Our machine-builder customers want a small pneumatic power clamp, the 25 mm bore size, for their welding and assembly fixtures. They buy it complete and bolt it in, about 1,500 a year. At 5 bar it must clamp with 25 Nm as it closes, and hold 75 Nm. Air goes up to 6 bar, without oil. The arm closes square to the body, opens 105° in about a second and carries 0.5 kg of tooling. If the air fails the workpiece must stay clamped, yet a fitter must be able to free it with a hand tool. There's spatter and dust about, so keep the works enclosed.

It has to drop into existing fixtures. Both long faces get the usual pattern: a 28 mm slot across the body, four M5 on 25 × 18 mm and two 5 mm H7 dowel holes 25 mm apart, centred 31 mm behind the arm's pivot. The slot floors are 44 mm apart, with the pivot 3 mm inside the front one. Customers swap arms; theirs sit on a 9 mm h9 square, 8.5 mm long, at each side, 53 mm over the ends. Our standard arm presses in the middle plane, 75 mm from the pivot. Tooling needs 6.6 mm holes at 55 and 75 mm and 4 mm H7 holes at 65 and 85 mm. Put two G1/8 ports at the end away from the arm. Open and closed signals, 10 to 30 V DC, 100 mA each, go out on one four-pin M12 plug, with lamps. Clamps stand at 60 mm pitch. Keep the body under 205 mm long with the arm closed, 70 mm deep with the sensing, and 1.2 kg. A hand-lever version comes later, so leave a way in for it.

It shouldn't cost us more than €150 to build. We turn, mill, grind and do sheet metal ourselves, and have the usual foundries, forges, extruders, moulders, hardeners, platers and electronics people outside.

**Design reasoning**

**Force without air**

At 75 mm from the pivot, 25 Nm is 333 N of clamping and 75 Nm is 1,000 N of holding. A 25 mm bore has 491 mm², so it pushes with 245 N at 5 bar and 295 N at 6 bar. Pushing straight on a lever, 245 N needs 102 mm for 25 Nm, which is more than the 70 mm depth. Holding 75 Nm on that lever would also mean trapping air at 15 bar, for as long as the seals stay tight. I drop the direct lever and use a toggle.

The rod runs 19 mm behind the pivot, midway between the two mounting faces. It drives a 17 mm crank through a pair of 15 mm links. When closed, the links stand across the rod and 2.5° past dead centre. The crank pin is then 16.5 mm ahead of the pivot, so 75 Nm puts 75 / 0.0165 = 4.54 kN into the links. Of that, 4.54 kN × sin 2.5° = 198 N pushes the rod further onto its stop, so the load itself keeps the clamp shut.

The 105° swing takes 39.8 mm of stroke, or 0.99 s at 40 mm/s. Through most of it the ratio is 13 to 17 mm, which gives 3 to 4 Nm before friction. The tooling needs 0.5 × 9.81 × 0.075 = 0.37 Nm. The rated 25 Nm comes only near dead centre. With friction I expect it at about 5° of link angle, where 15 × (1 − cos 5°) = 0.057 mm of lift remains. That is 0.2° of the arm, or 0.26 mm at the workpiece, so the tooling must be shimmed to suit.

A closed arm with no workpiece must not rattle. The crank meets a hardened post while the links still have 0.048 mm to lift, against 0.044 mm of play and fall past centre. No machining tolerance holds that by itself, so the post's neck is 0.15 mm eccentric and is turned from outside after assembly.

For release without air, a pin in the nose is pushed out 4.5 mm as the clamp closes. A hammer blow drives it back, which takes the links 14° to the open side of dead centre. With air, the rod side gives 412 mm² × 0.5 MPa = 206 N. I estimate 130 to 180 N to unlock from 25 Nm, depending on friction. About 40 N of that is the price of stopping 2.5° past dead centre and not 1°.

**Where 4.5 kN goes**

If the rod took the links' thrust, it would bend over the 81 mm from its bush to the pin: 4,540 × 81 / 98 mm³ is about 3,750 MPa. So two 14 mm rollers on the same pin run on a hardened steel track. Each carries 2.27 kN, on a bought 6 × 9 × 8 needle cage rated 2.3 kN at rest. The pin bends at 2,270 × 5.5 / 21.2 mm³ = 590 MPa, so it must be hard. Catalogue bearing rollers serve as both pins, which saves grinding our own and helps the €150. They are pressed into both links, as in a chain, and turn in crank and rod head.

The shaft and crank are one piece in 16MnCr5, case-hardened and ground. An arm on one side only would put all 75 Nm through one 9 mm square, about 500 MPa in shear, and press off-centre. A U-shaped arm on both squares halves that to 250 MPa and puts the tooling in the middle plane. Its legs are 8.3 mm wide and most stressed at the clamp screws: 33 Nm on 153 mm³, or 216 MPa. A forging die is hard to pay back at 1,500 a year on a part that is milled all over anyway, so the arm starts as a plasma-cut blank of pre-hardened 42CrMo4. Nothing is hardened after milling, so the seats can hold ±0.012 mm. Two caps clamp the squares.

The shaft runs in 12 × 14 × 8 mm bronze bushes. Links and workpiece together load each with 2.3 kN, or 24 MPa. Only 1.5 mm of housing lies in front of them, so they are bonded; a press fit would strain that wall. I estimate 175 MPa there at 75 Nm, still to be tested. Common die-casting alloys yield at about that, so the housing is milled from 7075-T6. It is split on the middle plane, so the whole linkage can be laid in and each half is milled from its open side. An 8 mm side bore, plugged for now, serves the hand lever.

**Air at the far end only**

The cylinder is 6061 extruded bar, bored blind, so it needs no end cap. Both ports sit at the closed end, and a drilling in one corner, closed by a pressed ball, takes air to the mouth. A milled flange joins tube and head, because the tube is only 30 mm deep and the head's end is 52 mm. The gland is turned with all its seats in one chucking. The piston is turned aluminium; the rod is ground and chromed C45. Opening ends on a die-cut rubber ring. Closing ends flat on flat: rod head on striker, striker on the nose wall.

The small steel parts follow their loads. Links and track are cut from O1 plate, hardened and ground. Rollers and post are 100Cr6, turned, hardened and ground. Rod head, striker and release pin are machined from pre-hardened 42CrMo4.

**Seeing both ends of the stroke**

Two inductive switches watch a steel flag on the rod across 0.6 mm, within their 1.5 mm range. Their sensing points are 44 mm apart, so a box over both would cover the rear mounting slot. The box therefore stays behind the slot, at 29 mm long, and a slim carrier takes the switches forward under it. Case and carrier are moulded in PBT-GF30 and are the only parts we need moulds made for. The flag is laser-cut and bent, with no press tool. A small board adds protection and three lamps. The lead leaves toward the cylinder's end, and no cable crosses a joint.

**Putting it together**

One bush, the post, the track, the first roller and the release pin go into the lower shell, and the other bush into the upper one. Rod, flag, rod head, flange, piston and tube are built as a unit, and pressing on the second link makes the linkage captive. The unit is laid in, the second roller follows, and four M4 screws close the head. With the toggle locked, the post is turned until the crank has no play, then 5° more, and its screw is tightened. The potted cassette slides in from behind, and slots let it move 0.5 mm each way to set the closed signal. Arm and cassette come off from outside; the cassette is replaced whole.

**Against the brief**

- 25 Nm at 5 bar: to be tested; available only in the last 0.2° of the arm.
- 75 Nm holding: to be tested. The needle cages are within their rating only if both rollers share evenly, and have no margin (2.27 of 2.3 kN): a 51% share is 2.32 kN. The housing has no room for longer cages, so 15 loose 1.5 × 7.8 mm needles must replace the nine caged ones in each roller. They fit the same space and raise the rating to at least 2.3 × 15 / 9 = 3.8 kN; the model doesn't have them yet. The wall over the bushes is only estimated, and its stress must be worked out.
- Locked without air: met at nominal sizes, but the links pass dead centre in only the last 0.65 mm of the stroke, so the lock is to be tested on every clamp. The tolerances from pivot to nose wall must first be added up against that 0.65 mm. Release by hand and reopening by air: to be tested.
- 105°, arm square when closed: met, from −15° to 90° off the body's long axis. About a second: met at 40 mm/s (0.99 s), which the customer's flow controls set.
- 0.5 kg tooling: met. It needs 0.37 Nm; the least the air gives at 5 bar, as the opening arm reaches its end, is 206 N × 12.6 mm = 2.6 Nm, which leaves 2.2 Nm for friction and the arm's own weight.
- 6 bar, oil-free: the tube's strength is met, with 0.6 × 26.2 / 3.8 = 4 MPa in its 1.9 mm wall against a yield of about 275 MPa; parts are greased at assembly; seal life to be tested.
- Enclosed: the shaft has O-rings, but the release pin runs in a plain hole with 0.04 mm of gap all round, and the switch carrier's channel opens behind the flange, with about 0.2 mm round the carrier. A wiper on the pin and a gasket round the carrier must close these gaps; the model has neither. Dust to be tested. Spatter isn't answered yet: case, side plugs and lead are bare plastic and need a shield or a trial, and the switches must be proof against welding fields.
- Lamps and M12 plug: met. Signals: not met at 10 V and at 100 mA, because the switches are rated for just those limits and the board's protection and lamps take a little of each. Before release, switches with at least that much in hand at both limits must replace them and be tried on the board; they may cost more. The closed signal comes 0.3 mm before the stroke's end, which is 0.35 mm past dead centre, where the load itself holds the toggle. With links that stop only 1° past, it would come 0.04 mm short of dead centre, on friction alone. Should the toggle slip there when the air fails, a clamp that reports closed would let its workpiece go. The 0.35 mm must also cover the switch's drift and the parts' tolerances; that is to be tested.
- Mounting pattern, tooling holes and G1/8 ports: met, drawn to the brief's sizes, with slots 28.05 mm wide.
- Squares: met. 9 h9 allows 8.964 to 9.000 mm. Two flats at the arm seats' ±0.012 mm could give 8.956 to 9.004 mm, a few microns outside it, so the shaft's flats are ground to ±0.008 mm each, which gives 8.964 to 8.996 mm. The width across flats is to be gauged.
- Length: met, 183.5 of 205 mm with the release pin out.
- Depth: met, 60.5 of 70 mm over the sensor.
- 60 mm pitch: met, 53.2 mm over the arm's screw heads.
- 1.2 kg: estimated at 1.0 kg, to be weighed.
- Way in for a hand lever: met, by the plugged 8 mm bore.
- €150: not costed; parts, outside work and assembly must be priced at 1,500 a year before release. Catalogue pins, extruded bar, a cut arm blank and only two moulds serve it.

The model doesn't have the stronger switches yet: it still has the present ones.

design.py (build123d, millimetres) builds the pieces and their assembly, and ends with product, the parts list, where each made piece names the folder of its shop programs. Its other words: bodies: what moves as one, the first standing still; joins: how the copies of a body hold; joints: a tree, each at 0 in the pose drawn; stops: copies that meet at the end of a range; loops: pins that close a linkage; followers: pushed along until they touch; springs: their two ends; cables: drawn only; order: each copy with the way it comes from, and how far; show: about six seconds of the product at work; stands: false if it is held, hung or bolted down; mounted: what a wall, door or bench holds; yearly: how many are made in a year; spec: the ratings, loads, sizes and flows of such a product; drives: what moves each axis; tools: tool points with their payload; tolerances: datums, sizes and fits that matter, by piece. Part 1 of 2:

FILE: design.py
"""Enclosed pneumatic toggle clamp, 25 mm bore, with central U-arm and sensor cassette.

 The arm's pivot is the z axis, the nose points to +x and the rear face to -y."""
from math import asin, atan2, cos, degrees, radians, sin, sqrt, tan

from build123d import *


# Threads: diameter, pitch, tap drill
M4, M5, M6 = (4, 0.7, 3.3), (5, 0.8, 4.2), (6, 1.0, 5.0)
G18 = (9.728, 0.907, 8.8)  # G1/8, ISO 228
M4_CLEAR, M5_CLEAR = 4.5, 5.3
EDGE = 0.4  # chamfer on the edges that a hand meets
LEAD_IN = 0.3  # chamfer on seats and on what enters them
SPAN = 53  # over the shaft's ends
MID = SPAN / 2  # height of the split plane

# Toggle linkage
CRANK, LINK, ROD_Y = 17, 15, -19
OPENING, PAST_CENTRE = 105, 2.5
# The crank meets its post while the links still have this far to lift it. That is more than the radial play of crank pin (0.01),
# needles (0.005) and bush (0.015) and the fall past centre (0.014) together, so the locked crank is wedged on the post.
WEDGE = 0.048
ARM_ANGLE = 90 - OPENING
LEAN = degrees(asin((WEDGE - ROD_Y - LINK) / CRANK))  # of the closed crank toward the rod
CRANK_CLOSED = (CRANK * cos(radians(LEAN)), -CRANK * sin(radians(LEAN)))
CRANK_OPEN = (CRANK * cos(radians(LEAN + OPENING)), -CRANK * sin(radians(LEAN + OPENING)))
PIN_OPEN = CRANK_OPEN[0] - sqrt(LINK**2 - (CRANK_OPEN[1] - ROD_Y) ** 2)  # x of the roller pin
PIN_CLOSED = CRANK_CLOSED[0] + LINK * sin(radians(PAST_CENTRE))
STROKE = PIN_CLOSED - PIN_OPEN
LINK_ANGLE = degrees(atan2(CRANK_OPEN[1] - ROD_Y, CRANK_OPEN[0] - PIN_OPEN))
PIN_D, PIN_SEAT, PIN_RUN = 6, 5.98, 6.02  # as in a chain, both pins are tight in both links, and turn in crank and rod head
CRANK_PIN_L, ROLLER_PIN_L, PIN_EDGE = 11.8, 27.8, 0.25  # bearing rollers, h13 in length; a stop sets the links' spacing, not the pin's ends
EYE_R, EYE_T = 6, 6  # eyes of crank and rod head
LINK_R, LINK_T, LINK_Z = 5.5, 2.8, 3.1
ROLLER_D, ROLLER_T, ROLLER_Z, ROLLER_EDGE = 14, 8.6, 6, 0.5
ROLLER_BORE, RACE_L, LIP_D = 9.01, 8, 6.6  # 9 G6; the cage lies between the link and the roller's lip
CAGE_L, NEEDLES, NEEDLE_D, NEEDLE_L = 7.8, 9, 1.5, 5.8  # K 6 x 9 x 8 (ISO 3030), static rating 2.3 kN; clamping puts 0.76 kN on it, the holding limit 2.27
TRACK_X, TRACK_BRIDGE, TRACK_T, TRACK_HALF, TRACK_GAP = (-36, 20.5), 1, 3.8, 15.55, 12  # its tails stand in slots behind the groove, which hold it upright
TRACK_Y, TRACK_PLAY = ROD_Y - ROLLER_D / 2, 0.04
POST_D, POST_L, POST_EDGE = 5, 24, 0.5
POST_NECK_D, POST_NECK_L, POST_THROW = 4.6, 8, 0.15  # the neck is eccentric: turning the post sets the wedge by +-0.15, and takes up wear
POST_SLOT, POST_SLOT_DEPTH = 1, 1.2

# Shaft
SQUARE, SQUARE_L, SQUARE_CORNERS = 8.98, 8.5, 11.4  # 9 h9 across flats, at the middle of its band; the corners pass through the shaft seals without touching
SHOULDER_Z, SEAL_LEAD = MID - SQUARE_L, 1  # a cone of 16 degrees leads bush and seal onto the journal
JOURNAL_D, HUB_R, COLLAR_R, COLLAR_Z, COLLAR_FILLET = 11.97, 6.7, 6.6, 6.1, 0.5
CENTRE_D = 4
FLANK = asin((HUB_R - EYE_R) / CRANK)  # taper of the crank
POST_TURN = -LEAN - degrees(FLANK)  # direction of the closed crank's flank, and of the post's throw at mid-setting
POST_AT = tuple((Pos(*CRANK_CLOSED) * Rot(0, 0, POST_TURN) * Pos(-POST_THROW, EYE_R + POST_NECK_D / 2)).position)[:2]
BUSH_BORE, BUSH_D, BUSH_L, BUSH_SEAT = 12, 14, 8, 14.02  # bonded: a press would strain the thin brow and close the bore
SHAFT_SEAL_D, SHAFT_SEAL_L, SHAFT_LIP_D = 13.6, 1.5, 12.2  # O-ring 12 x 1

# Head
SHELL_T, BASE_X, NOSE_X = 17, -67, 30.5
REAR_Y, FRONT_Y, BROW_Y = -45, 7, 8.5
SLOPE_X, SLOPE, NOSE_R = -5.5, 15, 10
BROW_R = 6
PAD_X, PAD_L, PAD_REAR_Y, PAD_FRONT_Y = -31, 28.05, -41, 3  # slots 28 +0.1, 44 between their floors
PAD_PITCH, PAD_Z, PAD_THREAD, PAD_DRILL = 18, 12.5, 7.5, 9  # M5 on 25 x 18
PAD_DOWEL_D, PAD_DOWEL_DEPTH = 5, 6  # 5 H7
FRONT_DOWEL_DEPTH = 5  # flat floor, short of the hand lever's bore
LEVER_AT, LEVER_D = (-31, -7), 8  # bore for the hand-lever version
SIDE_PLUG_D, SIDE_PLUG_T, SIDE_PLUG_L = 16.5, 1.2, 6
ROOM_Z, CHANNEL_Z, GROOVE_Z, SLOT_Z = 6.2, 6.05, 14.7, 15.7  # depths from the split plane
POCKET_R, CHANNEL_R = 3.2, 2.7
HEAD_NOSE, STRIKER_D, STRIKER_T = 7, 11, 2  # the stroke ends flat on flat: rod head on striker, striker on the room's end wall
ROOM_X, ROOM_Y, HUB_ROOM_R = (-50, PIN_CLOSED + HEAD_NOSE + STRIKER_T), (-30.5, 3.5), 7.35
CHANNEL_X, CHANNEL_Y, WINDOW_X = 6.7, (-39.85, -34), -46.8  # way of the sensor's carrier
GROOVE_X, GROOVE_Y = (-30.5, 24.5), (TRACK_Y - TRACK_T, -11.85)  # the rollers stay clear of both ends
ROD_WAY = 12
PILOT_D, PILOT_L = 20, 3
SHELL_SCREWS = [(11, -35), (-12.5, 1.5), (-52, -6.5), (-57, -30)]
SHELL_SEAT_Z, SHELL_BORE_D, SHELL_THREAD, SHELL_DRILL = 12.5, 7.6, 9, 11
DOWELS, DOWEL_D, DOWEL_L = [(19, -34), (-60, -6)], 4, 12
DOWEL_PRESS, DOWEL_SLIP = -0.02, 0.02  # holes in the lower and the upper shell
POST_WAY_D = 3.5  # a screwdriver reaches the post's slot through the lower shell
LOCK_Z, LOCK_L, LOCK_FACE_D, LOCK_FACE = 9.5, 6, 4.5, 1.7  # set screw from the nose, which locks the post
LOCK_THREAD = NOSE_X - LOCK_FACE - POST_AT[0]  # through to the middle of the post's hole
PLATE_X, PLATE_Y, PLATE_T = (-66.8, -45.8), (-39, 5), 0.5
STUDS, STUD_D, STUD_L, STUD_HEAD, STUD_HOLE = [(-63.6, -3), (-49.3, -34.5)], 2, 3, 4, 2.2

# Release pin
RELEASE_HEAD_D, RELEASE_HEAD_L = 10, 2.5
RELEASE_BORE, RELEASE_D, RELEASE_TRAVEL = 4, 3.92, 4.5
RELEASE_X = PIN_CLOSED + HEAD_NOSE - RELEASE_TRAVEL  # its inner tip
STRIKER_BORE, STRIKER_EDGE, SPIGOT_D = 3, 1, 3.03  # the striker is pressed on the pin, up to a shoulder
SPRING_SEAT_X, SPRING_ROOM_W, SPRING_ROOM_Z, SPRING_ROOM_R = 28.8, 9.3, 3.2, 1.6
SPRING_D, SPRING_WIRE, SPRING_COILS, SPRING_FREE = 6, 0.4, 3, 9.5
SPRING_X = RELEASE_X + STRIKER_T

# Cylinder
TUBE_L, TUBE_DEPTH, TUBE_W, TUBE_EDGE = 71, 30, 32, 1.5
FLANGE_T, FLANGE_DEPTH = 8, 52
NOTCH_HALF = 7
MOUTH_X = BASE_X - FLANGE_T
BORE, BORE_L, BORE_LEAD = 25, 57, 0.6
MOUTH_D, MOUTH_L, RAMP = 26.2, 10.3, 30  # wider than the free piston seal, which passes the air way untouched and enters the bore up a ramp
TIE_Y, TIE_Z, TIE_NOTCH, TIE_SINK = 10.5, 12.5, 7.6, 5  # screws from the flange into the tube
TIE_THREAD, TIE_DRILL = 6.2, 7.3
FOOT_Y, FOOT_Z = 19, 12  # screws from the flange into the head
FOOT_THREAD, FOOT_DRILL = 9.2, 10.8
PORT_X, PORT_Z, PORT_FACE_D, PORT_FACE = -63, 8, 14.5, 0.5  # from the tube's mouth
PORT_THREAD, PORT_DRILL = 8.5, 11.5
FEED_D, FEED_AT, FEED_L = 5, (-4.5, 6), 3.5  # closing port to the bore's floor
CROSS_Z, CROSS_L = -10.6, 26  # opening port to the long drilling
AIR_D, AIR_AT, AIR_L = 5.25, (11, -12), 62.7  # long drilling from the closed end; it stops short of the tie screw
CRESCENT_D, CRESCENT_W, CRESCENT_X, CRESCENT_OFF = 12, 2, -MOUTH_L, 9.5  # long drilling to the widened mouth
CRESCENT_ANGLE = degrees(atan2(AIR_AT[1], AIR_AT[0]))
BALL_D, BALL_SEAT, BALL_SEAT_L = 5.5, 5.47, 5.8
BUMPER_D, BUMPER_T, BUMPER_BORE = 25.5, 1.5, 19

# Gland, piston and rod
GLAND_D, GLAND_L, GLAND_PILOT_D, GLAND_BORE = 26.15, 4.6, 19.96, 10.4
NECK_D, NECK_L = 20.04, 2.6  # tight in the flange only here, short of the bush
GLAND_GROOVE_D, GLAND_GROOVE = 23.8, (-3.5, -1.5)  # O-ring 23.5 x 1.5
ROD_SEAL_D, ROD_SEAL_GROOVE = 15, (-3, 1)
ROD_BUSH_BORE, ROD_BUSH_D, ROD_BUSH_L, ROD_BUSH_PRESS = 10.05, 12, 8, 0.04  # pressed in it closes to 10.03, on a rod that is 9.98 over its chrome
PISTON_D, PISTON_L, PISTON_NOSE_D, PISTON_LAND = 24.7, 10.5, 21, 5.5
PISTON_GROOVE_D, PISTON_GROOVE = 20.8, (1, 4)  # the seal's crown stops 1.6 short of the ramp
PISTON_SINK_D, PISTON_SINK, ROD_SEAT_D, ROD_SEAT = 9, 5.2, 10, 2
END_SEAL_D, END_SEAL_DEPTH = 7.8, 0.8  # O-ring 5.5 x 1 under the rod's end seals the screw's hole
ROD_D, ROD_L, ROD_TIP_D, ROD_STUD, ROD_RELIEF_D, ROD_RELIEF = 9.96, 74.5, 9.3, 11.5, 4.6, 2
ROD_PILOT_D, ROD_PILOT_L = 6.6, 2.5  # centres the flag and the rod head
ROD_THREAD, ROD_DRILL = 8.5, 11
HEAD_TAIL, HEAD_NECK, HEAD_W, HEAD_TAIL_R, HEAD_NOSE_R = 24, 7.5, 12, 1, 4  # the nose's corners clear the crank's flank at mid-stroke
HEAD_SEAT_D, HEAD_SEAT_L, HEAD_THREAD, HEAD_DRILL = 6.7, 2, 12, 14
FLAG_T, FLAG_W, FLAG_BEND, FLAG_HOLE = 1, 10, 1, 6.75
FLAG_TAB_Y, FLAG_TAB, FLAG_PAD_Y, FLAG_PAD = EYE_R + FLAG_T + 0.15, 4, -14.6, 6
TAIL_X = PIN_OPEN - HEAD_TAIL
ROD_X = TAIL_X - FLAG_T - ROD_L
PISTON_X = ROD_X + ROD_SEAT - PISTON_L

# Arm
ARM_T, ARM_TIP, HUB_HALF, TONGUE_W = 19, 93, 14, 12
BAR_X, BAR_BULGE_X, BAR_BULGE_Z = (50.5, 58.5), 49, 12
ARM_OUTER_R, ARM_INNER_R, BULGE_R = 10, 4.2, 20
LEG_Z = SHOULDER_Z + 0.2  # legs and caps clear the shaft's shoulders
CAP_W, CLAMP_SPAN = MID - LEG_Z, MID + LEG_Z
RELIEF, RELIEF_X, RELIEF_R = 1.5, 16, 1  # seat of the screw heads
CLAMP_PITCH, SEAT_W = 18, 9.02
CLAMP_GAP = 0.06  # the screws draw each cap onto its square, then solid onto the arm
SEAT_BAND, FLAT_BAND = 0.012, 0.008  # plus or minus, on the seats' flanks and floors and on the squares' flats, so that each square keeps to 9 h9, goes in and is squeezed
TOOL_HOLES, TOOL_HOLE_D, TOOL_DOWELS, TOOL_DOWEL_D = (55, 75), 6.6, (65, 85), 4  # dowels 4 H7
CAP_T, CAP_BEVEL, CAP_SLOPE = 9, 3.2, 60

# Sensor cassette: x as on the clamp, y across the rear face, z out of it
CASE_X, CASE_H, CASE_WALL, CASE_R, DRAFT = (-75, -46), 7, 1.2, 0.6, 1
EAR_X, EAR_Y, EAR_T, EAR_R = -54, 7.7, 3, 2.5
SENSOR_SCREW_X, SENSOR_SCREW_Y = -49.7, 12.5
SENSOR_THREAD, SENSOR_DRILL = 6.2, 7.6
TRIM = 0.5  # slots under the screw heads let the cassette slide so far each way, to set the closed signal
LAMP_X, LAMP_PITCH, LAMP_D = -50, 3, 1.5
LEAD_D, LEAD_Z = 4.7, 3
LEAD_NOTCH = (5.1, 4.8)  # at its foot and its top: the case goes over the lead after soldering
FERRULE_X, FERRULE_D, FERRULE_L = -73.5, 5.4, 2  # crimped on the lead behind the wall, it takes a pull
LID_T, LID_PLAY, CASE_FILLET = 1.2, 0.1, 0.4
KEEL_X, KEEL_HALF, KEEL_Z, KEEL_DRAFT = (-73.6, -47.4), 5.9, -10.8, 0.6
FLOOR_Z, TROUGH_HALF, WIRE_WAY_X = (-6.1, -5.3), 4.7, (-71, -64.5)
SWITCH_L, SWITCH_W, SWITCH_T = 16, 8, 4.7
# A switch trips as the flag's edge reaches the middle of its face, so far before the stroke's end. Closed, that is
# 0.35 past dead centre, where the load itself locks the toggle
CLOSED_TRIP, OPEN_TRIP = 0.3, 2.5
CLOSED_SWITCH_X = TAIL_X + STROKE + FLAG_PAD - CLOSED_TRIP + SWITCH_W / 2
OPEN_SWITCH_X = TAIL_X - FLAG_T + OPEN_TRIP + SWITCH_W / 2
BLADE_X = CLOSED_SWITCH_X + CASE_WALL
BOARD_X, BOARD_HALF, BOARD_STEP_X, BOARD_TAB_HALF, BOARD_T, BOARD_Z = (-69, -47.6), 15, -55.8, 6, 0.8, 2.2
BOARD_POSTS, BOARD_POST_D = [(-67, -13), (-67, 13), (-57.5, -13), (-57.5, 13)], 2
LEAD_PADS_X, LEAD_PADS_Y = -65.5, (-3.3, -1.1, 1.1, 3.3)
SWITCH_PADS_X, SWITCH_PADS_Y = -60, (0.8, 2.3, 3.8)

# M12 plug at the lead's free end; its coupling screw turns, but is drawn fast
PLUG_AT, PLUG_DROOP = (-120.5, -46, MID + 4.5), 16
PLUG_L, NUT_D, NUT_L, NUT_THREAD_L = 29, 14, 6, 8.5
PLUG_FLATS, PLUG_FLATS_Z = 9.4, (5, 11.5)
NUT_LIP = 2  # keeps the coupling screw on the plug

UP = (Align.CENTER, Align.CENTER, Align.MIN)
DOWN = (Align.CENTER, Align.CENTER, Align.MAX)


def outline(*corners):
    """A face through corners (x, y) or (x, y, radius)."""
    points = [c[:2] for c in corners]
    clockwise = sum(a[0] * b[1] - a[1] * b[0] for a, b in zip(points, points[1:] + points[:1])) < 0
    with BuildSketch() as sketch:
        Polygon(*(points[::-1] if clockwise else points), align=None)
        for x, y, radius in (c for c in corners if len(c) == 3):
            fillet(sketch.vertices().sort_by_distance((x, y, 0))[0], radius)
    return sketch.face()


def oblong(xs, ys, radius=0):
    """A rectangle between two x and two y."""
    return outline(*[(xs[i], ys[j], radius) if radius else (xs[i], ys[j]) for i, j in ((0, 0), (1, 0), (1, 1), (0, 1))])


def mirrored(corners):
    """The corners of one half and of its image in the x axis."""
    return [*corners, *[(c[0], -c[1], *c[2:]) for c in reversed(corners) if c[1]]]


def turned(*corners):
    """A solid of revolution about z through corners (diameter, z)."""
    with BuildPart() as part:
        revolve(Plane.XZ * outline(*[(c[0] / 2, *c[1:]) for c in corners]), Axis.Z)
    return part.part


def drilled(d, depth, thread=None, thread_depth=0, flat=False):
    """A drilled hole from z = 0 down, with its point and its thread."""
    point = [(d, -depth), (0, -depth - (0 if flat else d / 2 / tan(radians(70))))]
    mouth = [(thread, 0), (thread, -thread_depth), (d, -thread_depth)] if thread else [(d, 0)]
    return turned((0, 0), *mouth, *point)


def tapped(thread, thread_depth, depth, flat=False):
    return drilled(thread[2], depth, thread[0], thread_depth, flat)


def lead_in(d):
    """The chamfer at the mouth of a hole that runs from z = 0 down."""
    return turned((0, 0), (d + 2 * LEAD_IN, 0), (0, -d / 2 - LEAD_IN))


def facing(at, way):
    """The place at a point, with z along a direction."""
    return Plane(origin=at, z_dir=way).location


def cut(tool, *places):
    """Takes a tool out of the part being built, at each place."""
    add([place * tool for place in places], mode=Mode.SUBTRACT)


def head_outline():
    nose_y = REAR_Y + (NOSE_X - SLOPE_X) * tan(radians(SLOPE))
    step_x = PAD_X + PAD_L / 2
    return outline((BASE_X, REAR_Y), (SLOPE_X, REAR_Y), (NOSE_X, nose_y, NOSE_R), (NOSE_X, BROW_Y, BROW_R), (step_x + 1, BROW_Y), (step_x - 2, FRONT_Y), (BASE_X, FRONT_Y))


def linkage_room():
    """Room for rod head, links and crank, also with the bumper squeezed, and for a hand lever's crank."""
    (x0, x1), (y0, y1), r = ROOM_X, ROOM_Y, POCKET_R
    with BuildSketch() as room:
        add(outline((x0, y0, r), (x1, y0, r), (x1, y1, r), (14, y1), (2, 6.9), (-6, y1), (-11, -4.5, 1), (-20, -4.5, 1), (-24, -0.5, r), (-40, -0.5, r), (-44, -11, 1), (x0, -11, r)))
        Circle(HUB_ROOM_R)
    return room.face()


def carrier_channel():
    """Way of the sensor's carrier and of the flag, open to the rear and to the base."""
    (y0, y1), r, out = CHANNEL_Y, CHANNEL_R, 6
    return outline((BASE_X - out, REAR_Y - out, r), (WINDOW_X, REAR_Y - out, r), (WINDOW_X, y0), (CHANNEL_X, y0, r), (CHANNEL_X, ROOM_Y[0] + out, r), (ROOM_X[0], ROOM_Y[0] + out, r), (ROOM_X[0], y1), (BASE_X - out, y1, r))


def rod_way():
    return oblong((BASE_X - 6, ROOM_X[0] + 6), (ROD_Y - ROD_WAY / 2, ROD_Y + ROD_WAY / 2), CHANNEL_R)


def spring_room():
    return oblong((ROOM_X[1] - 5, SPRING_SEAT_X), (ROD_Y - SPRING_ROOM_W / 2, ROD_Y + SPRING_ROOM_W / 2), SPRING_ROOM_R)


def roller_groove():
    return oblong(GROOVE_X, GROOVE_Y, POCKET_R)


def track_slot(grow=0):
    """The track's back lies on the groove's wall."""
    width = TRACK_T + TRACK_PLAY
    with BuildSketch() as slot:
        with Locations((sum(TRACK_X) / 2, GROOVE_Y[0] + width / 2)):
            SlotCenterToCenter(TRACK_X[1] - TRACK_X[0] + 0.4, width + 2 * grow)
    return slot.face()


def half_head():
    """What both shells share, above the split plane."""
    with BuildPart() as shell:
        extrude(head_outline(), SHELL_T)
        chamfer(shell.edges().group_by(Axis.Z)[-1], EDGE)
        chamfer(shell.edges().group_by(Axis.Z)[0], EDGE / 2)
        for y, way in ((PAD_REAR_Y, -1), (PAD_FRONT_Y, 1)):
            extrude(oblong((PAD_X - PAD_L / 2, PAD_X + PAD_L / 2), (y, y + way * 8)), SHELL_T, mode=Mode.SUBTRACT)
            cut(tapped(M5, PAD_THREAD, PAD_DRILL), *[facing((PAD_X + s * PAD_PITCH / 2, y, PAD_Z), (0, way, 0)) for s in (-1, 1)])
            cut(lead_in(PAD_DOWEL_D), facing((PAD_X, y, PAD_Z), (0, way, 0)))
        cut(drilled(PAD_DOWEL_D, PAD_DOWEL_DEPTH), facing((PAD_X, PAD_REAR_Y, PAD_Z), (0, -1, 0)))
        with Locations(facing((PAD_X, PAD_FRONT_Y, PAD_Z), (0, 1, 0))):
            Cylinder(PAD_DOWEL_D / 2, FRONT_DOWEL_DEPTH, align=DOWN, mode=Mode.SUBTRACT)
        for pocket, depth in ((linkage_room(), ROOM_Z), (carrier_channel(), CHANNEL_Z), (rod_way(), CHANNEL_Z), (spring_room(), SPRING_ROOM_Z), (roller_groove(), GROOVE_Z), (track_slot(), SLOT_Z)):
            extrude(pocket, depth, mode=Mode.SUBTRACT)
        extrude(Pos(0, 0, ROOM_Z) * track_slot(EDGE), 2 * EDGE, taper=45, mode=Mode.SUBTRACT)
        cut(lead_in(BUSH_SEAT), facing((0, 0, ROOM_Z), (0, 0, -1)))
        for d, depth in ((BUSH_SEAT, ROOM_Z + BUSH_L), (SHAFT_SEAL_D, ROOM_Z + BUSH_L + SHAFT_SEAL_L), (SHAFT_LIP_D, SHELL_T)):
            Cylinder(d / 2, depth, align=UP, mode=Mode.SUBTRACT)
        with Locations(LEVER_AT):
            Cylinder(LEVER_D / 2, SHELL_T, align=UP, mode=Mode.SUBTRACT)
        cut(lead_in(LEVER_D), Pos(*LEVER_AT, SHELL_T))
        with Locations(facing((BASE_X, ROD_Y, 0), (1, 0, 0))):
            Cylinder(PILOT_D / 2, PILOT_L + 0.1, align=UP, mode=Mode.SUBTRACT)
        with Locations(facing((ROOM_X[1] - 1, ROD_Y, 0), (1, 0, 0))):
            Cylinder(RELEASE_BORE / 2, NOSE_X, align=UP, mode=Mode.SUBTRACT)
        cut(tapped(M4, FOOT_THREAD, FOOT_DRILL), *[facing((BASE_X, ROD_Y + s * FOOT_Y, FOOT_Z), (-1, 0, 0)) for s in (-1, 1)])
        cut(tapped(M4, SENSOR_THREAD, SENSOR_DRILL), facing((SENSOR_SCREW_X, REAR_Y, SENSOR_SCREW_Y), (0, -1, 0)))
    return shell.part


def pin_holes(fit):
    """Holes for the dowels and the closed stop, from the split plane."""
    for d, length, spots in ((DOWEL_D + fit, DOWEL_L, DOWELS), (POST_D + DOWEL_SLIP, POST_L, [POST_AT])):
        places = [facing((*at, 0), (0, 0, -1)) for at in spots]
        cut(drilled(d, length / 2 + 0.5), *places)
        cut(lead_in(d), *places)


def make_upper_shell():
    with BuildPart() as shell:
        add(half_head())
        pin_holes(DOWEL_SLIP)
        cut(tapped(M4, SHELL_THREAD, SHELL_DRILL), *[facing((*at, 0), (0, 0, -1)) for at in SHELL_SCREWS])
        cut(drilled(STUD_D, STUD_L - 0.3), *[Pos(*at, SHELL_T) for at in STUDS])
    return shell.part


def make_lower_shell():
    with BuildPart() as shell:
        add(half_head())
        pin_holes(DOWEL_PRESS)
        with Locations(*[(*at, SHELL_T) for at in SHELL_SCREWS]):
            CounterBoreHole(M4_CLEAR / 2, SHELL_BORE_D / 2, SHELL_T - SHELL_SEAT_Z)
        with Locations((*POST_AT, SHELL_T)):
            Hole(POST_WAY_D / 2)
        lock = facing((NOSE_X - LOCK_FACE, POST_AT[1], LOCK_Z), (1, 0, 0))
        cut(tapped(M4, LOCK_THREAD, LOCK_THREAD), lock)
        with Locations(lock):
            Cylinder(LOCK_FACE_D / 2, LOCK_FACE, align=UP, mode=Mode.SUBTRACT)
        mirror(about=Plane.XY, mode=Mode.REPLACE)
    return shell.part


def tube_section():
    y, z, e = TUBE_DEPTH / 2, TUBE_W / 2, TUBE_EDGE
    return mirrored([(-y, z - e), (-y + e, z), (y - e, z), (y, z - e)])


def make_cylinder():
    """Along -x from the middle of its mouth."""
    with BuildPart() as tube:
        extrude(Plane.YZ * outline(*tube_section()), -TUBE_L)
        lead, ramp = BORE_LEAD * tan(radians(RAMP)), (MOUTH_D - BORE) / 2 / tan(radians(RAMP))
        cut(turned((0, 0), (MOUTH_D + 2 * lead, 0), (MOUTH_D, -BORE_LEAD), (MOUTH_D, -MOUTH_L), (BORE, -MOUTH_L - ramp), (BORE, -BORE_L), (0, -BORE_L)), facing((0, 0, 0), (1, 0, 0)))
        cut(tapped(M4, TIE_THREAD, TIE_DRILL, flat=True), *[facing((0, a * TIE_Y, b * TIE_Z), (1, 0, 0)) for a in (-1, 1) for b in (-1, 1)])
        ports = [facing((PORT_X, -TUBE_DEPTH / 2, s * PORT_Z), (0, -1, 0)) for s in (-1, 1)]
        cut(tapped(G18, PORT_THREAD, PORT_DRILL), *ports)
        with Locations(*ports):
            Cylinder(PORT_FACE_D / 2, PORT_FACE, align=DOWN, mode=Mode.SUBTRACT)
        # Air ways; a ball closes the long drilling
        cut(drilled(FEED_D, BORE_L + FEED_L), facing((0, *FEED_AT), (1, 0, 0)))
        cut(drilled(M4[2], CROSS_L), facing((PORT_X, -TUBE_DEPTH / 2, CROSS_Z), (0, -1, 0)))
        cut(drilled(AIR_D, AIR_L, flat=True), facing((-TUBE_L, *AIR_AT), (-1, 0, 0)))
        with Locations(facing((-TUBE_L, *AIR_AT), (1, 0, 0))):
            Cylinder(BALL_SEAT / 2, BALL_SEAT_L, align=UP, mode=Mode.SUBTRACT)
        with BuildSketch(Plane.YZ.offset(CRESCENT_X)):
            with PolarLocations(CRESCENT_OFF, 1, CRESCENT_ANGLE):
                Circle(CRESCENT_D / 2)
        extrude(amount=CRESCENT_W, mode=Mode.SUBTRACT)
    return tube.part


def flange_outline():
    """With a notch for the sensor's carrier."""
    y, z, notch = FLANGE_DEPTH / 2, TUBE_W / 2, CHANNEL_Y[1] - ROD_Y
    return outline(*mirrored([(notch, NOTCH_HALF, 1.6), (-y, NOTCH_HALF), (-y, z, EDGE), (y, z, EDGE)]))


def tie_notch(a, b):
    with BuildSketch() as notch:
        with Locations((a * TIE_Y, b * (TIE_Z + 4))):
            SlotCenterToCenter(8, TIE_NOTCH, rotation=90)
    return notch.face()


def make_flange():
    """z runs from the tube to the head, x toward the front face."""
    with BuildPart() as flange:
        extrude(flange_outline(), FLANGE_T)
        Hole(PILOT_D / 2)
        cut(lead_in(PILOT_D), Pos(0, 0, FLANGE_T), Rot(180, 0, 0))
        with GridLocations(2 * TIE_Y, 2 * TIE_Z, 2, 2), Locations((0, 0, FLANGE_T)):
            Hole(M4_CLEAR / 2)
        with GridLocations(2 * FOOT_Y, 2 * FOOT_Z, 2, 2), Locations((0, 0, FLANGE_T)):
            Hole(M4_CLEAR / 2)
        extrude([Pos(0, 0, FLANGE_T) * tie_notch(a, b) for a in (-1, 1) for b in (-1, 1)], -TIE_SINK, mode=Mode.SUBTRACT)
    return flange.part


def make_gland():
    """z = 0 is the shoulder that bears on the flange."""
    top, (g0, g1), (s0, s1) = FLANGE_T + PILOT_L, GLAND_GROOVE, ROD_SEAL_GROOVE
    with BuildPart() as gland:
        add(turned((0, -GLAND_L), (GLAND_D - 1, -GLAND_L), (GLAND_D, 0.5 - GLAND_L), (GLAND_D, 0), (NECK_D, 0), (NECK_D, NECK_L), (GLAND_PILOT_D, NECK_L + 0.4), (GLAND_PILOT_D, top - 0.5), (GLAND_PILOT_D - 1, top), (0, top)))
        Hole(GLAND_BORE / 2)
        add(turned((0, top), (ROD_BUSH_D + 0.8, top), (ROD_BUSH_D, top - 0.4), (ROD_BUSH_D, top - ROD_BUSH_L), (0, top - ROD_BUSH_L)), mode=Mode.SUBTRACT)
        add(turned((GLAND_GROOVE_D, g0), (MOUTH_D, g0), (MOUTH_D, g1), (GLAND_GROOVE_D, g1)), mode=Mode.SUBTRACT)
        add(turned((0, s0), (ROD_SEAL_D, s0), (ROD_SEAL_D, s1), (0, s1)), mode=Mode.SUBTRACT)
    return gland.part


def make_piston():
    g0, g1 = PISTON_GROOVE
    with BuildPart() as piston:
        add(turned((0, 0), (PISTON_D - 2 * LEAD_IN, 0), (PISTON_D, LEAD_IN), (PISTON_D, PISTON_LAND), (PISTON_NOSE_D, PISTON_LAND), (PISTON_NOSE_D, PISTON_L - 0.5), (PISTON_NOSE_D - 1, PISTON_L), (0, PISTON_L)))
        add(turned((PISTON_GROOVE_D, g0), (BORE, g0), (BORE, g1), (PISTON_GROOVE_D, g1)), mode=Mode.SUBTRACT)
        with Locations(Rot(180, 0, 0)):
            CounterBoreHole(M5_CLEAR / 2, PISTON_SINK_D / 2, PISTON_SINK)
        with Locations((0, 0, PISTON_L)):
            Cylinder(ROD_SEAT_D / 2, ROD_SEAT, align=DOWN, mode=Mode.SUBTRACT)
            Cylinder(END_SEAL_D / 2, ROD_SEAT + END_SEAL_DEPTH, align=DOWN, mode=Mode.SUBTRACT)
        cut(lead_in(ROD_SEAT_D) & turned((0, 0), (BORE, 0), (BORE, -ROD_SEAT), (0, -ROD_SEAT)), Pos(0, 0, PISTON_L))
    return piston.part


def make_rod():
    """From the piston's end, whose cone enters the rod seal from behind its lips."""
    pilot, tip = ROD_L + ROD_PILOT_L, ROD_L + ROD_STUD
    with BuildPart() as rod:
        add(turned((0, 0), (ROD_TIP_D, 0), (ROD_D, SEAL_LEAD), (ROD_D, ROD_L - LEAD_IN), (ROD_D - 2 * LEAD_IN, ROD_L),
                   (ROD_PILOT_D, ROD_L), (ROD_PILOT_D, pilot - LEAD_IN), (M6[0], pilot), (ROD_RELIEF_D, pilot), (ROD_RELIEF_D, pilot + ROD_RELIEF),
                   (M6[0], pilot + ROD_RELIEF), (M6[0], tip - 0.7), (M6[0] - 1.4, tip), (0, tip)))
        cut(tapped(M5, ROD_THREAD, ROD_DRILL), Rot(180, 0, 0))
    return rod.part


def rod_head_outline():
    return outline(*mirrored([(HEAD_NOSE, EYE_R, HEAD_NOSE_R), (-HEAD_TAIL, EYE_R, HEAD_TAIL_R)]))


def make_rod_head():
    """About the roller pin."""
    with BuildPart() as head:
        extrude(rod_head_outline(), HEAD_W / 2, both=True)
        cheek = oblong((-HEAD_NECK, HEAD_NOSE + 1), (-EYE_R - 1, EYE_R + 1))
        for side in (-1, 1):
            extrude(Pos(0, 0, side * EYE_T / 2) * cheek, side * HEAD_W, mode=Mode.SUBTRACT)
            cut(lead_in(PIN_RUN), facing((0, 0, side * EYE_T / 2), (0, 0, side)))
        Hole(PIN_RUN / 2)
        tail = facing((-HEAD_TAIL, 0, 0), (-1, 0, 0))
        for tool in (tapped(M6, HEAD_THREAD, HEAD_DRILL), drilled(HEAD_SEAT_D, HEAD_SEAT_L, flat=True), lead_in(HEAD_SEAT_D)):
            cut(tool, tail)
    return head.part


def make_flag():
    """Clamped by the rod's shoulder and centred on its pilot, so that the pad passes the switches at 0.6; the tab clocks it on the rod head."""
    t, r = FLAG_T, FLAG_BEND
    with BuildPart() as flag:
        outer = [(FLAG_TAB, FLAG_TAB_Y), (-t, FLAG_TAB_Y, r + t), (-t, FLAG_PAD_Y, r + t), (FLAG_PAD, FLAG_PAD_Y)]
        inner = [(FLAG_PAD, FLAG_PAD_Y + t), (0, FLAG_PAD_Y + t, r), (0, FLAG_TAB_Y - t, r), (FLAG_TAB, FLAG_TAB_Y - t)]
        extrude(outline(*outer, *inner), FLAG_W / 2, both=True)
        with Locations(Plane.YZ):
            Hole(FLAG_HOLE / 2, 2 * t)
    return flag.part


def link_outline():
    with BuildSketch() as side:
        with Locations((LINK / 2, 0)):
            SlotCenterToCenter(LINK, 2 * LINK_R)
    return side.face()


def make_link():
    """The pins enter by its top face, which goes toward the crank."""
    with BuildPart() as link:
        extrude(link_outline(), LINK_T)
        with Locations((0, 0, LINK_T), (LINK, 0, LINK_T)):
            CounterSinkHole(PIN_SEAT / 2, PIN_SEAT / 2 + LEAD_IN, counter_sink_angle=90)
    return link.part


def make_roller():
    with BuildPart() as roller:
        Cylinder(ROLLER_D / 2, ROLLER_T, align=UP)
        chamfer(roller.edges().filter_by(GeomType.CIRCLE), ROLLER_EDGE)
        with Locations(Rot(180, 0, 0)):
            CounterBoreHole(LIP_D / 2, ROLLER_BORE / 2, RACE_L)
        cut(lead_in(ROLLER_BORE), Rot(180, 0, 0))
    return roller.part


def make_stop_post():
    """About its middle, with the throw along x and the screwdriver's slot at the bottom."""
    with BuildPart() as post:
        Cylinder(POST_D / 2, POST_L)
        chamfer(post.edges().filter_by(GeomType.CIRCLE), POST_EDGE)
        with BuildSketch():
            Circle(POST_D)
            with Locations((POST_THROW, 0)):
                Circle(POST_NECK_D / 2, mode=Mode.SUBTRACT)
        extrude(amount=POST_NECK_L / 2, both=True, mode=Mode.SUBTRACT)
        with Locations((0, 0, -POST_L / 2)):
            Box(2 * POST_D, POST_SLOT, POST_SLOT_DEPTH, align=UP, mode=Mode.SUBTRACT)
    return post.part


def track_outline():
    """Two rails and the bridge that joins them; the flag runs between the rails."""
    x0, x1 = TRACK_X
    return outline(*mirrored([(TRACK_BRIDGE, TRACK_GAP / 2, 2), (x0, TRACK_GAP / 2, 0.5), (x0, TRACK_HALF, 0.5), (x1, TRACK_HALF, 0.5)]))


def make_track():
    with BuildPart() as track:
        extrude(track_outline(), TRACK_T)
    return track.part


def crank_outline():
    """The crank leans against the squares, so that the closed arm stands square to the body."""
    hub, eye = (HUB_R * sin(FLANK), HUB_R * cos(FLANK)), (CRANK + EYE_R * sin(FLANK), EYE_R * cos(FLANK))
    with BuildSketch() as side:
        with BuildLine():
            Line(eye, hub)
            ThreePointArc(hub, (-HUB_R, 0), (hub[0], -hub[1]))
            Line((hub[0], -hub[1]), (eye[0], -eye[1]))
            ThreePointArc((eye[0], -eye[1]), (CRANK + EYE_R, 0), eye)
        make_face()
    return side.face().rotate(Axis.Z, -LEAN)


def shaft_end():
    with BuildSketch() as end:
        Rectangle(SQUARE, SQUARE)
        Circle(SQUARE_CORNERS / 2, mode=Mode.INTERSECT)
    return end.face()


def make_shaft():
    with BuildPart() as shaft:
        half = [(2 * COLLAR_R, COLLAR_Z), (2 * COLLAR_R, EYE_T / 2, COLLAR_FILLET), (4 * CRANK, EYE_T / 2)]
        add(turned((0, COLLAR_Z), *half, *[(c[0], -c[1], *c[2:]) for c in reversed(half)], (0, -COLLAR_Z)))
        extrude(crank_outline(), COLLAR_Z, both=True, mode=Mode.INTERSECT)
        for side in (-1, 1):
            add(turned((0, 0), (JOURNAL_D, 0), (JOURNAL_D, side * (SHOULDER_Z - SEAL_LEAD)), (SQUARE_CORNERS, side * SHOULDER_Z), (0, side * SHOULDER_Z)))
            extrude(Pos(0, 0, side * SHOULDER_Z) * shaft_end(), SQUARE_L, dir=(0, 0, side))
            chamfer(shaft.edges().filter_by_position(Axis.Z, side * MID - 0.01, side * MID + 0.01), LEAD_IN)
            cut(turned((0, 0), (CENTRE_D, 0), (0, -CENTRE_D / 2)), facing((0, 0, side * MID), (0, 0, side)))
            cut(lead_in(PIN_RUN), facing((*CRANK_CLOSED, side * EYE_T / 2), (0, 0, side)))
        with Locations(CRANK_CLOSED):
            Hole(PIN_RUN / 2)
    return shaft.part


def make_release_pin():
    """From the tip that the rod head pushes; a blow on its head breaks the lock."""
    d, neck = RELEASE_HEAD_D, NOSE_X - RELEASE_X
    top = neck + RELEASE_HEAD_L
    with BuildPart() as pin:
        add(turned((0, 0), (SPIGOT_D - 2 * LEAD_IN, 0), (SPIGOT_D, LEAD_IN), (SPIGOT_D, STRIKER_T), (RELEASE_D, STRIKER_T), (RELEASE_D, neck), (d, neck), (d, top - 0.5), (d - 1, top), (0, top)))
    return pin.part


def make_striker():
    """The release pin's collar and the closing stop; its bevel clears the links."""
    with BuildPart() as striker:
        Cylinder(STRIKER_D / 2, STRIKER_T, align=UP)
        chamfer(striker.edges().group_by(Axis.Z)[0], STRIKER_EDGE)
        Hole(STRIKER_BORE / 2)
    return striker.part


def make_release_spring():
    with BuildPart() as spring:
        Cylinder(SPRING_D / 2, SPRING_SEAT_X - SPRING_X, align=UP)
        Hole(SPRING_D / 2 - SPRING_WIRE)
    return spring.part


def make_bumper():
    with BuildPart() as bumper:
        Cylinder(BUMPER_D / 2, BUMPER_T, align=UP)
        Hole(BUMPER_BORE / 2)
    return bumper.part


def arm_outline():
    (inner, outer), tongue = BAR_X, TONGUE_W / 2
    return outline(*mirrored([
        (BAR_BULGE_X, 0, BULGE_R), (inner, BAR_BULGE_Z, BULGE_R), (inner, LEG_Z, ARM_INNER_R), (-HUB_HALF, LEG_Z),
        (-HUB_HALF, MID), (outer, MID, ARM_OUTER_R), (outer, tongue, ARM_INNER_R), (ARM_TIP, tongue)]))


def square_seat():
    """Across the shaft, with a lead-in on both sides of the joint between arm and cap."""
    flank, mouth = SEAT_W / 2, CLAMP_GAP / 2 + LEAD_IN
    side = [(flank, -SQUARE / 2), (flank, -mouth), (flank + mouth, 0), (flank, mouth), (flank, SQUARE / 2)]
    return Plane.XZ * outline(*side, *[(-x, z) for x, z in reversed(side)])


def make_arm():
    """x along the arm, y along the shaft, z from the shaft's axis toward the screw heads."""
    with BuildPart() as arm:
        extrude(Pos(0, 0, CLAMP_GAP / 2) * arm_outline(), ARM_T - CLAMP_GAP / 2)
        chamfer(arm.edges().group_by(Axis.Z)[-1], EDGE)
        chamfer(arm.edges().group_by(Axis.Z)[0], LEAD_IN)
        with Locations(*[(x, 0, ARM_T) for x in TOOL_HOLES]):
            CounterSinkHole(TOOL_HOLE_D / 2, TOOL_HOLE_D / 2 + 0.3, counter_sink_angle=90)
        with Locations(*[(x, 0, ARM_T) for x in TOOL_DOWELS]):
            CounterSinkHole(TOOL_DOWEL_D / 2, TOOL_DOWEL_D / 2 + 0.3, counter_sink_angle=90)
        extrude(Plane.XZ * oblong((-2 * HUB_HALF, RELIEF_X), (ARM_T - RELIEF, 2 * ARM_T), RELIEF_R), SPAN, both=True, mode=Mode.SUBTRACT)
        with GridLocations(CLAMP_PITCH, CLAMP_SPAN, 2, 2):
            Hole(M5_CLEAR / 2)
        extrude(square_seat(), SPAN, both=True, mode=Mode.SUBTRACT)
    return arm.part


def make_cap():
    """In the arm's directions, about the middle of a square."""
    with BuildPart() as cap:
        half = [(HUB_HALF, -CLAMP_GAP / 2), (HUB_HALF, CAP_BEVEL * tan(radians(CAP_SLOPE)) - CAP_T), (HUB_HALF - CAP_BEVEL, -CAP_T)]
        extrude(Plane.XZ * outline(*half, *[(-x, z) for x, z in reversed(half)]), CAP_W / 2, both=True)
        extrude(square_seat(), CAP_W, both=True, mode=Mode.SUBTRACT)
        with GridLocations(CLAMP_PITCH, 0, 2, 1):
            Hole(M5[0] / 2)
    return cap.part


def plate_outline():
    return oblong(PLATE_X, PLATE_Y, 1)


def make_rating_plate():
    with BuildPart() as plate:
        extrude(plate_outline(), PLATE_T)
        with Locations(*STUDS):
            Hole(STUD_HOLE / 2)
    return plate.part


def case_outline(inset=0.0):
    """The box between its two ears, drawn in by inset."""
    (x0, x1), y, r = CASE_X, SHELL_T - inset, CASE_R
    return outline(*mirrored([(x0 + inset, y, r), (EAR_X - inset, y, r), (EAR_X - inset, EAR_Y - inset, EAR_R + inset), (x1 - inset, EAR_Y - inset, r)]))


def case_room():
    with BuildPart() as room:
        extrude(case_outline(CASE_WALL), CASE_H - CASE_WALL, taper=DRAFT)
        fillet(room.edges().group_by(Axis.Z)[-1], CASE_FILLET)
    return room.part


def lead_notch():
    """Through the case's end wall, open to its rim."""
    foot, top = LEAD_NOTCH[0] / 2, LEAD_NOTCH[1] / 2
    with BuildPart() as notch:
        with BuildSketch(Plane.YZ.offset(CASE_X[0])):
            with BuildLine():
                Polyline((-top, LEAD_Z), (-foot, 0), (foot, 0), (top, LEAD_Z))
                ThreePointArc((top, LEAD_Z), (0, LEAD_Z + top), (-top, LEAD_Z))
            make_face()
        extrude(amount=2 * CASE_WALL, both=True)
    return notch.part


def make_sensor_case():
    with BuildPart() as case:
        extrude(case_outline(), CASE_H, taper=DRAFT)
        fillet(case.edges().group_by(Axis.Z)[-1], CASE_FILLET)
        extrude(oblong((EAR_X - 2, CASE_X[1]), (-SHELL_T, SHELL_T), CASE_R), EAR_T, taper=DRAFT)
        add([case_room(), lead_notch()], mode=Mode.SUBTRACT)
        with BuildSketch():
            with Locations(*[(SENSOR_SCREW_X, s * SENSOR_SCREW_Y) for s in (-1, 1)]):
                SlotOverall(M4[0] + 2 * TRIM, M4_CLEAR)
        extrude(amount=EAR_T, mode=Mode.SUBTRACT)
        with Locations((LAMP_X, 0)), GridLocations(0, LAMP_PITCH, 1, 3):
            Hole(LAMP_D / 2)
    return case.part


def drafted(xs, half, z0, z1, grow):
    """A block from z0 to z1, given at z0, that grows (1) or shrinks (-1) by the keel's draft."""
    more = grow * abs(z1 - z0) * tan(radians(KEEL_DRAFT))
    with BuildPart() as block:
        loft([Pos(0, 0, z0) * oblong(xs, (-half, half)), Pos(0, 0, z1) * oblong((xs[0] - more, xs[1] + more), (-half - more, half + more))], ruled=True)
    return block.part


def keel_block():
    return drafted((KEEL_X[0], BLADE_X), KEEL_HALF, 0, KEEL_Z, -1)


def make_carrier():
    """Closes the case and carries the two switches forward under the pad."""
    under, over = FLOOR_Z
    with BuildPart() as carrier:
        add(keel_block())
        add(drafted((KEEL_X[1], BLADE_X + 1), 2 * KEEL_HALF, over, 0, 1), mode=Mode.SUBTRACT)
        extrude(case_outline(CASE_WALL + LID_PLAY), LID_T)
        with Locations(facing((FERRULE_X, 0, LEAD_Z), (1, 0, 0))):  # cradle for the lead's ferrule
            Cylinder(FERRULE_D / 2 + 0.02, 2 * FERRULE_L, mode=Mode.SUBTRACT)
        with Locations(*BOARD_POSTS):
            Cylinder(BOARD_POST_D / 2, BOARD_Z, align=UP)
        add(drafted((KEEL_X[0] + CASE_WALL, KEEL_X[1] - CASE_WALL), TROUGH_HALF, over, LID_T, 1), mode=Mode.SUBTRACT)
        add(drafted((KEEL_X[0] + CASE_WALL, CLOSED_SWITCH_X), TROUGH_HALF, under, KEEL_Z, 1), mode=Mode.SUBTRACT)
        extrude(Pos(0, 0, under) * oblong(WIRE_WAY_X, (-TROUGH_HALF, TROUGH_HALF)), over - under, mode=Mode.SUBTRACT)
        extrude(Pos(0, 0, under) * oblong((OPEN_SWITCH_X, OPEN_SWITCH_X + 1), (-TROUGH_HALF - 0.2, -0.5)), -2)
    return carrier.part


def board_corners():
    return mirrored([(BOARD_X[0], BOARD_HALF, 1), (BOARD_STEP_X, BOARD_HALF, 1), (BOARD_STEP_X, BOARD_TAB_HALF, 3.9), (BOARD_X[1], BOARD_TAB_HALF, 1)])


def make_board():
    with BuildPart() as board:
        extrude(outline(*board_corners()), BOARD_T)
    return board.part


# Bought parts

def make_screw(thread, length):
    """ISO 4762."""
    d, head, key = thread[0], {4: 7, 5: 8.5}[thread[0]], thread[0] - 1
    with BuildPart() as screw:
        add(turned((0, -length), (0.76 * d, -length), (d, 0.12 * d - length), (d, 0), (head, 0), (head, 0.9 * d), (head - 0.2 * d, d), (0, d)))
        with BuildSketch(Plane.XY.offset(d)):
            RegularPolygon(key / 2, 6, major_radius=False)
        extrude(amount=-0.55 * d, mode=Mode.SUBTRACT)
    return screw.part


def make_set_screw(thread, length):
    """ISO 4026."""
    d = thread[0]
    with BuildPart() as screw:
        add(turned((0, -length), (0.76 * d, -length), (d, 0.12 * d - length), (d, 0), (0, 0)))
        with BuildSketch():
            RegularPolygon(d / 4, 6, major_radius=False)
        extrude(amount=-0.4 * d, mode=Mode.SUBTRACT)
    return screw.part


def make_needle_cage():
    """About its middle; the needles are snapped into their cage and come as one with it."""
    pitch_d = ROLLER_BORE - NEEDLE_D
    with BuildPart() as cage:
        Cylinder(pitch_d / 2 + 0.55, CAGE_L)
        Hole(pitch_d / 2 - 0.55)
        chamfer(cage.edges().filter_by(GeomType.CIRCLE), LEAD_IN)
        with PolarLocations(pitch_d / 2, NEEDLES):
            Cylinder(NEEDLE_D / 2, NEEDLE_L)
    return cage.part


def make_pin(d, length, edge):
    with BuildPart() as pin:
        Cylinder(d / 2, length, align=UP)
        chamfer(pin.edges().filter_by(GeomType.CIRCLE), edge)
    return pin.part


def make_bush(bore, d, length):
    with BuildPart() as bush:
        Cylinder(d / 2, length, align=UP)
        Hole(bore / 2)
        chamfer(bush.edges().filter_by(GeomType.CIRCLE), LEAD_IN)
    return bush.part


def make_o_ring(bore, cord):
    with BuildPart() as ring:
        Torus((bore + cord) / 2, cord / 2)
    return ring.part


def make_ball():
    with BuildPart() as ball:
        Sphere(BALL_D / 2)
    return ball.part


def make_rod_seal():
    """U-cup, with its lips at z = 0, toward the pressure."""
    with BuildPart() as seal:
        add(turned((9.4, 0.3), (10.9, 0.3), (12.5, 1.8), (14.1, 0.3), (15.5, 0.3), (14.9, 3.9), (10.1, 3.9)))
    return seal.part


def make_piston_seal():
    """Double-acting compact seal, about its middle plane."""
    with BuildPart() as seal:
        add(turned((PISTON_GROOVE_D, -1.3), (23.6, -1.3), (25.8, -0.4), (25.8, 0.4), (23.6, 1.3), (PISTON_GROOVE_D, 1.3)))
    return seal.part

def make_side_plug():
    barbs = [c for z in (-1.2, -2.6, -4) for c in ((LEVER_D, z), (LEVER_D + 0.6, z), (LEVER_D, z - 1))]
    with BuildPart() as plug:
        add(turned((0, SIDE_PLUG_T), (SIDE_PLUG_D - 6, SIDE_PLUG_T - 0.1), (SIDE_PLUG_D, SIDE_PLUG_T - 0.4), (SIDE_PLUG_D, 0), (LEVER_D, 0), *barbs, (LEVER_D - 1, -SIDE_PLUG_L), (LEVER_D - 3.6, -SIDE_PLUG_L), (LEVER_D - 3.6, 0), (0, 0)))
    return plug.part


def make_port_plug():
    """Hollow push-in plug for G1/8, with a pull tab."""
    with BuildPart() as plug:
        add(turned((0, -5), (8.8, -5), (G18[0] + 0.04, -3.5), (G18[0] + 0.04, 0), (13.2, 0), (13.2, 1.6, 0.5), (7.6, 1.6, 0.5), (7, -4), (0, -4)))
        extrude(Pos(0, 0, 0.7) * oblong((5, 9), (-3.2, 3.2), 1), 0.8)
    return plug.part


def make_drive_stud():
    with BuildPart() as stud:
        add(turned((0, -STUD_L), (STUD_D - 0.5, -STUD_L), (STUD_D + 0.01, 0.4 - STUD_L), (STUD_D + 0.01, 0), (STUD_HEAD, 0), (STUD_HEAD - 0.8, 1.1, 1.2), (0, 1.1)))
    return stud.part


def make_switch():
    """From its sensing end back along -x; it senses toward -z."""
    with BuildPart() as switch:
        Box(SWITCH_L, SWITCH_W, SWITCH_T, align=(Align.MAX, Align.CENTER, Align.MAX))
    return switch.part


def make_ferrule():
    with BuildPart() as ferrule:
        Cylinder(FERRULE_D / 2, FERRULE_L, align=UP)
        Hole(LEAD_D / 2)
    return ferrule.part


def make_light_pipe():
    with BuildPart() as pipe:
        Cylinder(LAMP_D / 2 - 0.03, CASE_WALL, align=DOWN)
        with Locations((0, 0, -CASE_WALL)):
            Cylinder(LAMP_D / 2 + 0.3, 1.6, align=DOWN)
    return pipe.part


def make_plug_body():
    """Moulded M12 plug, from the lead's end along z, with four A-coded pins."""
    grip = [c for z in (18.5, 21.3, 24.1) for c in ((13, z), (11.9, z + 0.3), (11.9, z + 1), (13, z + 1.3))]
    top = PLUG_L + NUT_L + NUT_THREAD_L
    with BuildPart() as body:
        add(turned((0, 0), (8.4, 0), (9.6, 0.8), (9.6, 4.5), (8.6, 4.8), (10.4, 11, 8), (13, 15, 4), *grip, (13, 27), (11, 27.5), (11, PLUG_L), (9, PLUG_L), (9, PLUG_L + NUT_LIP), (10, PLUG_L + NUT_LIP), (10, top), (8.3, top), (8.3, top - 8), (0, top - 8)))
        with Locations((0, 0, top - 8)), PolarLocations(2.5, 4, 45):
            Cylinder(0.5, 6, align=UP)
        with Locations(*[(s * PLUG_FLATS, 0, PLUG_FLATS_Z[0]) for s in (-1, 1)]):
            Box(PLUG_FLATS, NUT_D, PLUG_FLATS_Z[1] - PLUG_FLATS_Z[0], align=UP, mode=Mode.SUBTRACT)
    return body.part


def make_plug_nut():
    """Knurled coupling screw, M12 x 1 (IEC 61076-2-101)."""
    with BuildPart() as nut:
        add(turned((9, 0), (NUT_D - 1, 0), (NUT_D, 0.5), (NUT_D, NUT_L), (12, NUT_L), (12, NUT_L + NUT_THREAD_L), (10, NUT_L + NUT_THREAD_L), (10, NUT_LIP), (9, NUT_LIP)))
        with BuildSketch():
            with PolarLocations(NUT_D / 2, 40):
                Rectangle(0.5, 0.5, rotation=45)
        extrude(amount=NUT_L, mode=Mode.SUBTRACT)
    return nut.part


def make_dust_cap():
    with BuildPart() as cap:
        add(turned((11.96, 0), (13.8, 0), (13.8, 5.5), (15, 6.1), (15, NUT_THREAD_L + 1.3, 1), (0, NUT_THREAD_L + 1.3), (0, NUT_THREAD_L + 0.2), (11.96, NUT_THREAD_L + 0.2)))
    return cap.part


# Places
HEAD = Pos(0, 0, MID)
CASSETTE = HEAD * Pos(0, REAR_Y, 0) * Rot(90, 0, 0)
ARM = HEAD * Rot(0, 0, ARM_ANGLE) * Rot(90, 0, 0)
PLUG = Plane(PLUG_AT, x_dir=(0, 1, 0), z_dir=(-cos(radians(PLUG_DROOP)), 0, -sin(radians(PLUG_DROOP)))).location
OVER = Rot(180, 0, 0)
SIDES = (HEAD, HEAD * OVER)
QUARTERS = [(a, b) for a in (-1, 1) for b in (1, -1)]


def on_rod(x):
    """On the rod's axis, with z toward the nose."""
    return Plane((x, ROD_Y, MID), x_dir=(0, 1, 0), z_dir=(1, 0, 0)).location


def at_pin(z):
    return Pos(PIN_OPEN, ROD_Y, MID + z)


if __name__ == "__main__":
    link, roller, cap, switch = make_link(), make_roller(), make_cap(), make_switch()
    cage, shaft_bush, shaft_seal = make_needle_cage(), make_bush(BUSH_BORE, BUSH_D, BUSH_L), make_o_ring(12, 1)
    side_plug, port_plug, stud, light_pipe, dowel = make_side_plug(), make_port_plug(), make_drive_stud(), make_light_pipe(), make_pin(DOWEL_D, DOWEL_L, 0.4)
    shell_screw, tie_screw, foot_screw, sensor_screw = make_screw(M4, 20), make_screw(M4, 8), make_screw(M4, 16), make_screw(M4, 8)
    pad_screw, arm_screw = make_screw(M5, 6), make_screw(M5, 25)
    port_y = ROD_Y - TUBE_DEPTH / 2 + PORT_FACE
    assembly = Compound(children=[
        HEAD * make_lower_shell(),  # Lower shell-1
        HEAD * make_upper_shell(),  # Upper shell-1
        *[side * Pos(0, 0, ROOM_Z) * shaft_bush for side in SIDES],  # Shaft bush
        *[side * Pos(0, 0, ROOM_Z + BUSH_L + SHAFT_SEAL_L / 2) * shaft_seal for side in SIDES],  # Shaft seal
        *[HEAD * Pos(*at, -DOWEL_L / 2) * dowel for at in DOWELS],  # Dowel
        HEAD * Pos(*POST_AT) * Rot(0, 0, POST_TURN) * make_stop_post(),  # Stop post-1
        HEAD * facing((POST_AT[0] + POST_D / 2 + LOCK_L, POST_AT[1], -LOCK_Z), (1, 0, 0)) * make_set_screw(M4, LOCK_L),  # Post screw-1
        HEAD * Pos(0, TRACK_Y, 0) * Rot(90, 0, 0) * make_track(),  # Roller track-1
        *[HEAD * Pos(*at, -SHELL_SEAT_Z) * OVER * shell_screw for at in SHELL_SCREWS],  # Shell screw
        *[Pos(*LEVER_AT) * side * Pos(0, 0, SHELL_T) * side_plug for side in SIDES],  # Side plug
        HEAD * Pos(0, 0, SHELL_T) * make_rating_plate(),  # Rating plate-1
        *[HEAD * Pos(*at, SHELL_T + PLATE_T) * stud for at in STUDS],  # Drive stud
        *[HEAD * Pos(PAD_X + a * PAD_PITCH / 2, PAD_REAR_Y, b * PAD_Z) * Rot(90, 0, 0) * pad_screw for a, b in QUARTERS],  # Mounting screw
        on_rod(RELEASE_X) * make_release_pin(),  # Release pin-1
        on_rod(RELEASE_X) * make_striker(),  # Striker-1
        on_rod(SPRING_X) * make_release_spring(),  # Release spring-1
        HEAD * Pos(MOUTH_X, ROD_Y, 0) * make_cylinder(),  # Cylinder-1
        HEAD * Pos(MOUTH_X - TUBE_L + BALL_SEAT_L - BALL_D / 2, ROD_Y + AIR_AT[0], AIR_AT[1]) * make_ball(),  # Sealing ball-1
        on_rod(MOUTH_X - BORE_L) * make_bumper(),  # Bumper-1
        *[HEAD * Pos(MOUTH_X + PORT_X, port_y, s * PORT_Z) * Rot(90, 0, 0) * Rot(0, 0, tab) * port_plug for s, tab in ((1, -80), (-1, 170))],  # Port plug
        on_rod(MOUTH_X) * make_flange(),  # Flange-1
        on_rod(MOUTH_X) * make_gland(),  # Gland-1
        on_rod(MOUTH_X + sum(GLAND_GROOVE) / 2) * make_o_ring(23.5, 1.5),  # Gland seal-1
        on_rod(MOUTH_X + ROD_SEAL_GROOVE[0]) * make_rod_seal(),  # Rod seal-1
        on_rod(BASE_X + PILOT_L - ROD_BUSH_L) * make_bush(ROD_BUSH_BORE, ROD_BUSH_D + ROD_BUSH_PRESS, ROD_BUSH_L),  # Rod bush-1
        *[on_rod(BASE_X - TIE_SINK) * Pos(a * TIE_Y, b * TIE_Z) * tie_screw for a, b in QUARTERS],  # Tie screw
        *[on_rod(MOUTH_X) * Pos(a * FOOT_Y, b * FOOT_Z) * OVER * foot_screw for a, b in QUARTERS],  # Flange screw
        on_rod(PISTON_X) * make_piston(),  # Piston-1
        on_rod(PISTON_X + sum(PISTON_GROOVE) / 2) * make_piston_seal(),  # Piston seal-1
        on_rod(PISTON_X + PISTON_SINK) * OVER * make_screw(M5, 10),  # Piston screw-1
        on_rod(ROD_X - END_SEAL_DEPTH / 2) * make_o_ring(5.5, 1),  # Rod end seal-1
        on_rod(ROD_X) * make_rod(),  # Rod-1
        HEAD * Pos(TAIL_X, ROD_Y, 0) * make_flag(),  # Flag-1
        at_pin(0) * make_rod_head(),  # Rod head-1
        at_pin(-ROLLER_PIN_L / 2) * make_pin(PIN_D, ROLLER_PIN_L, PIN_EDGE),  # Roller pin-1
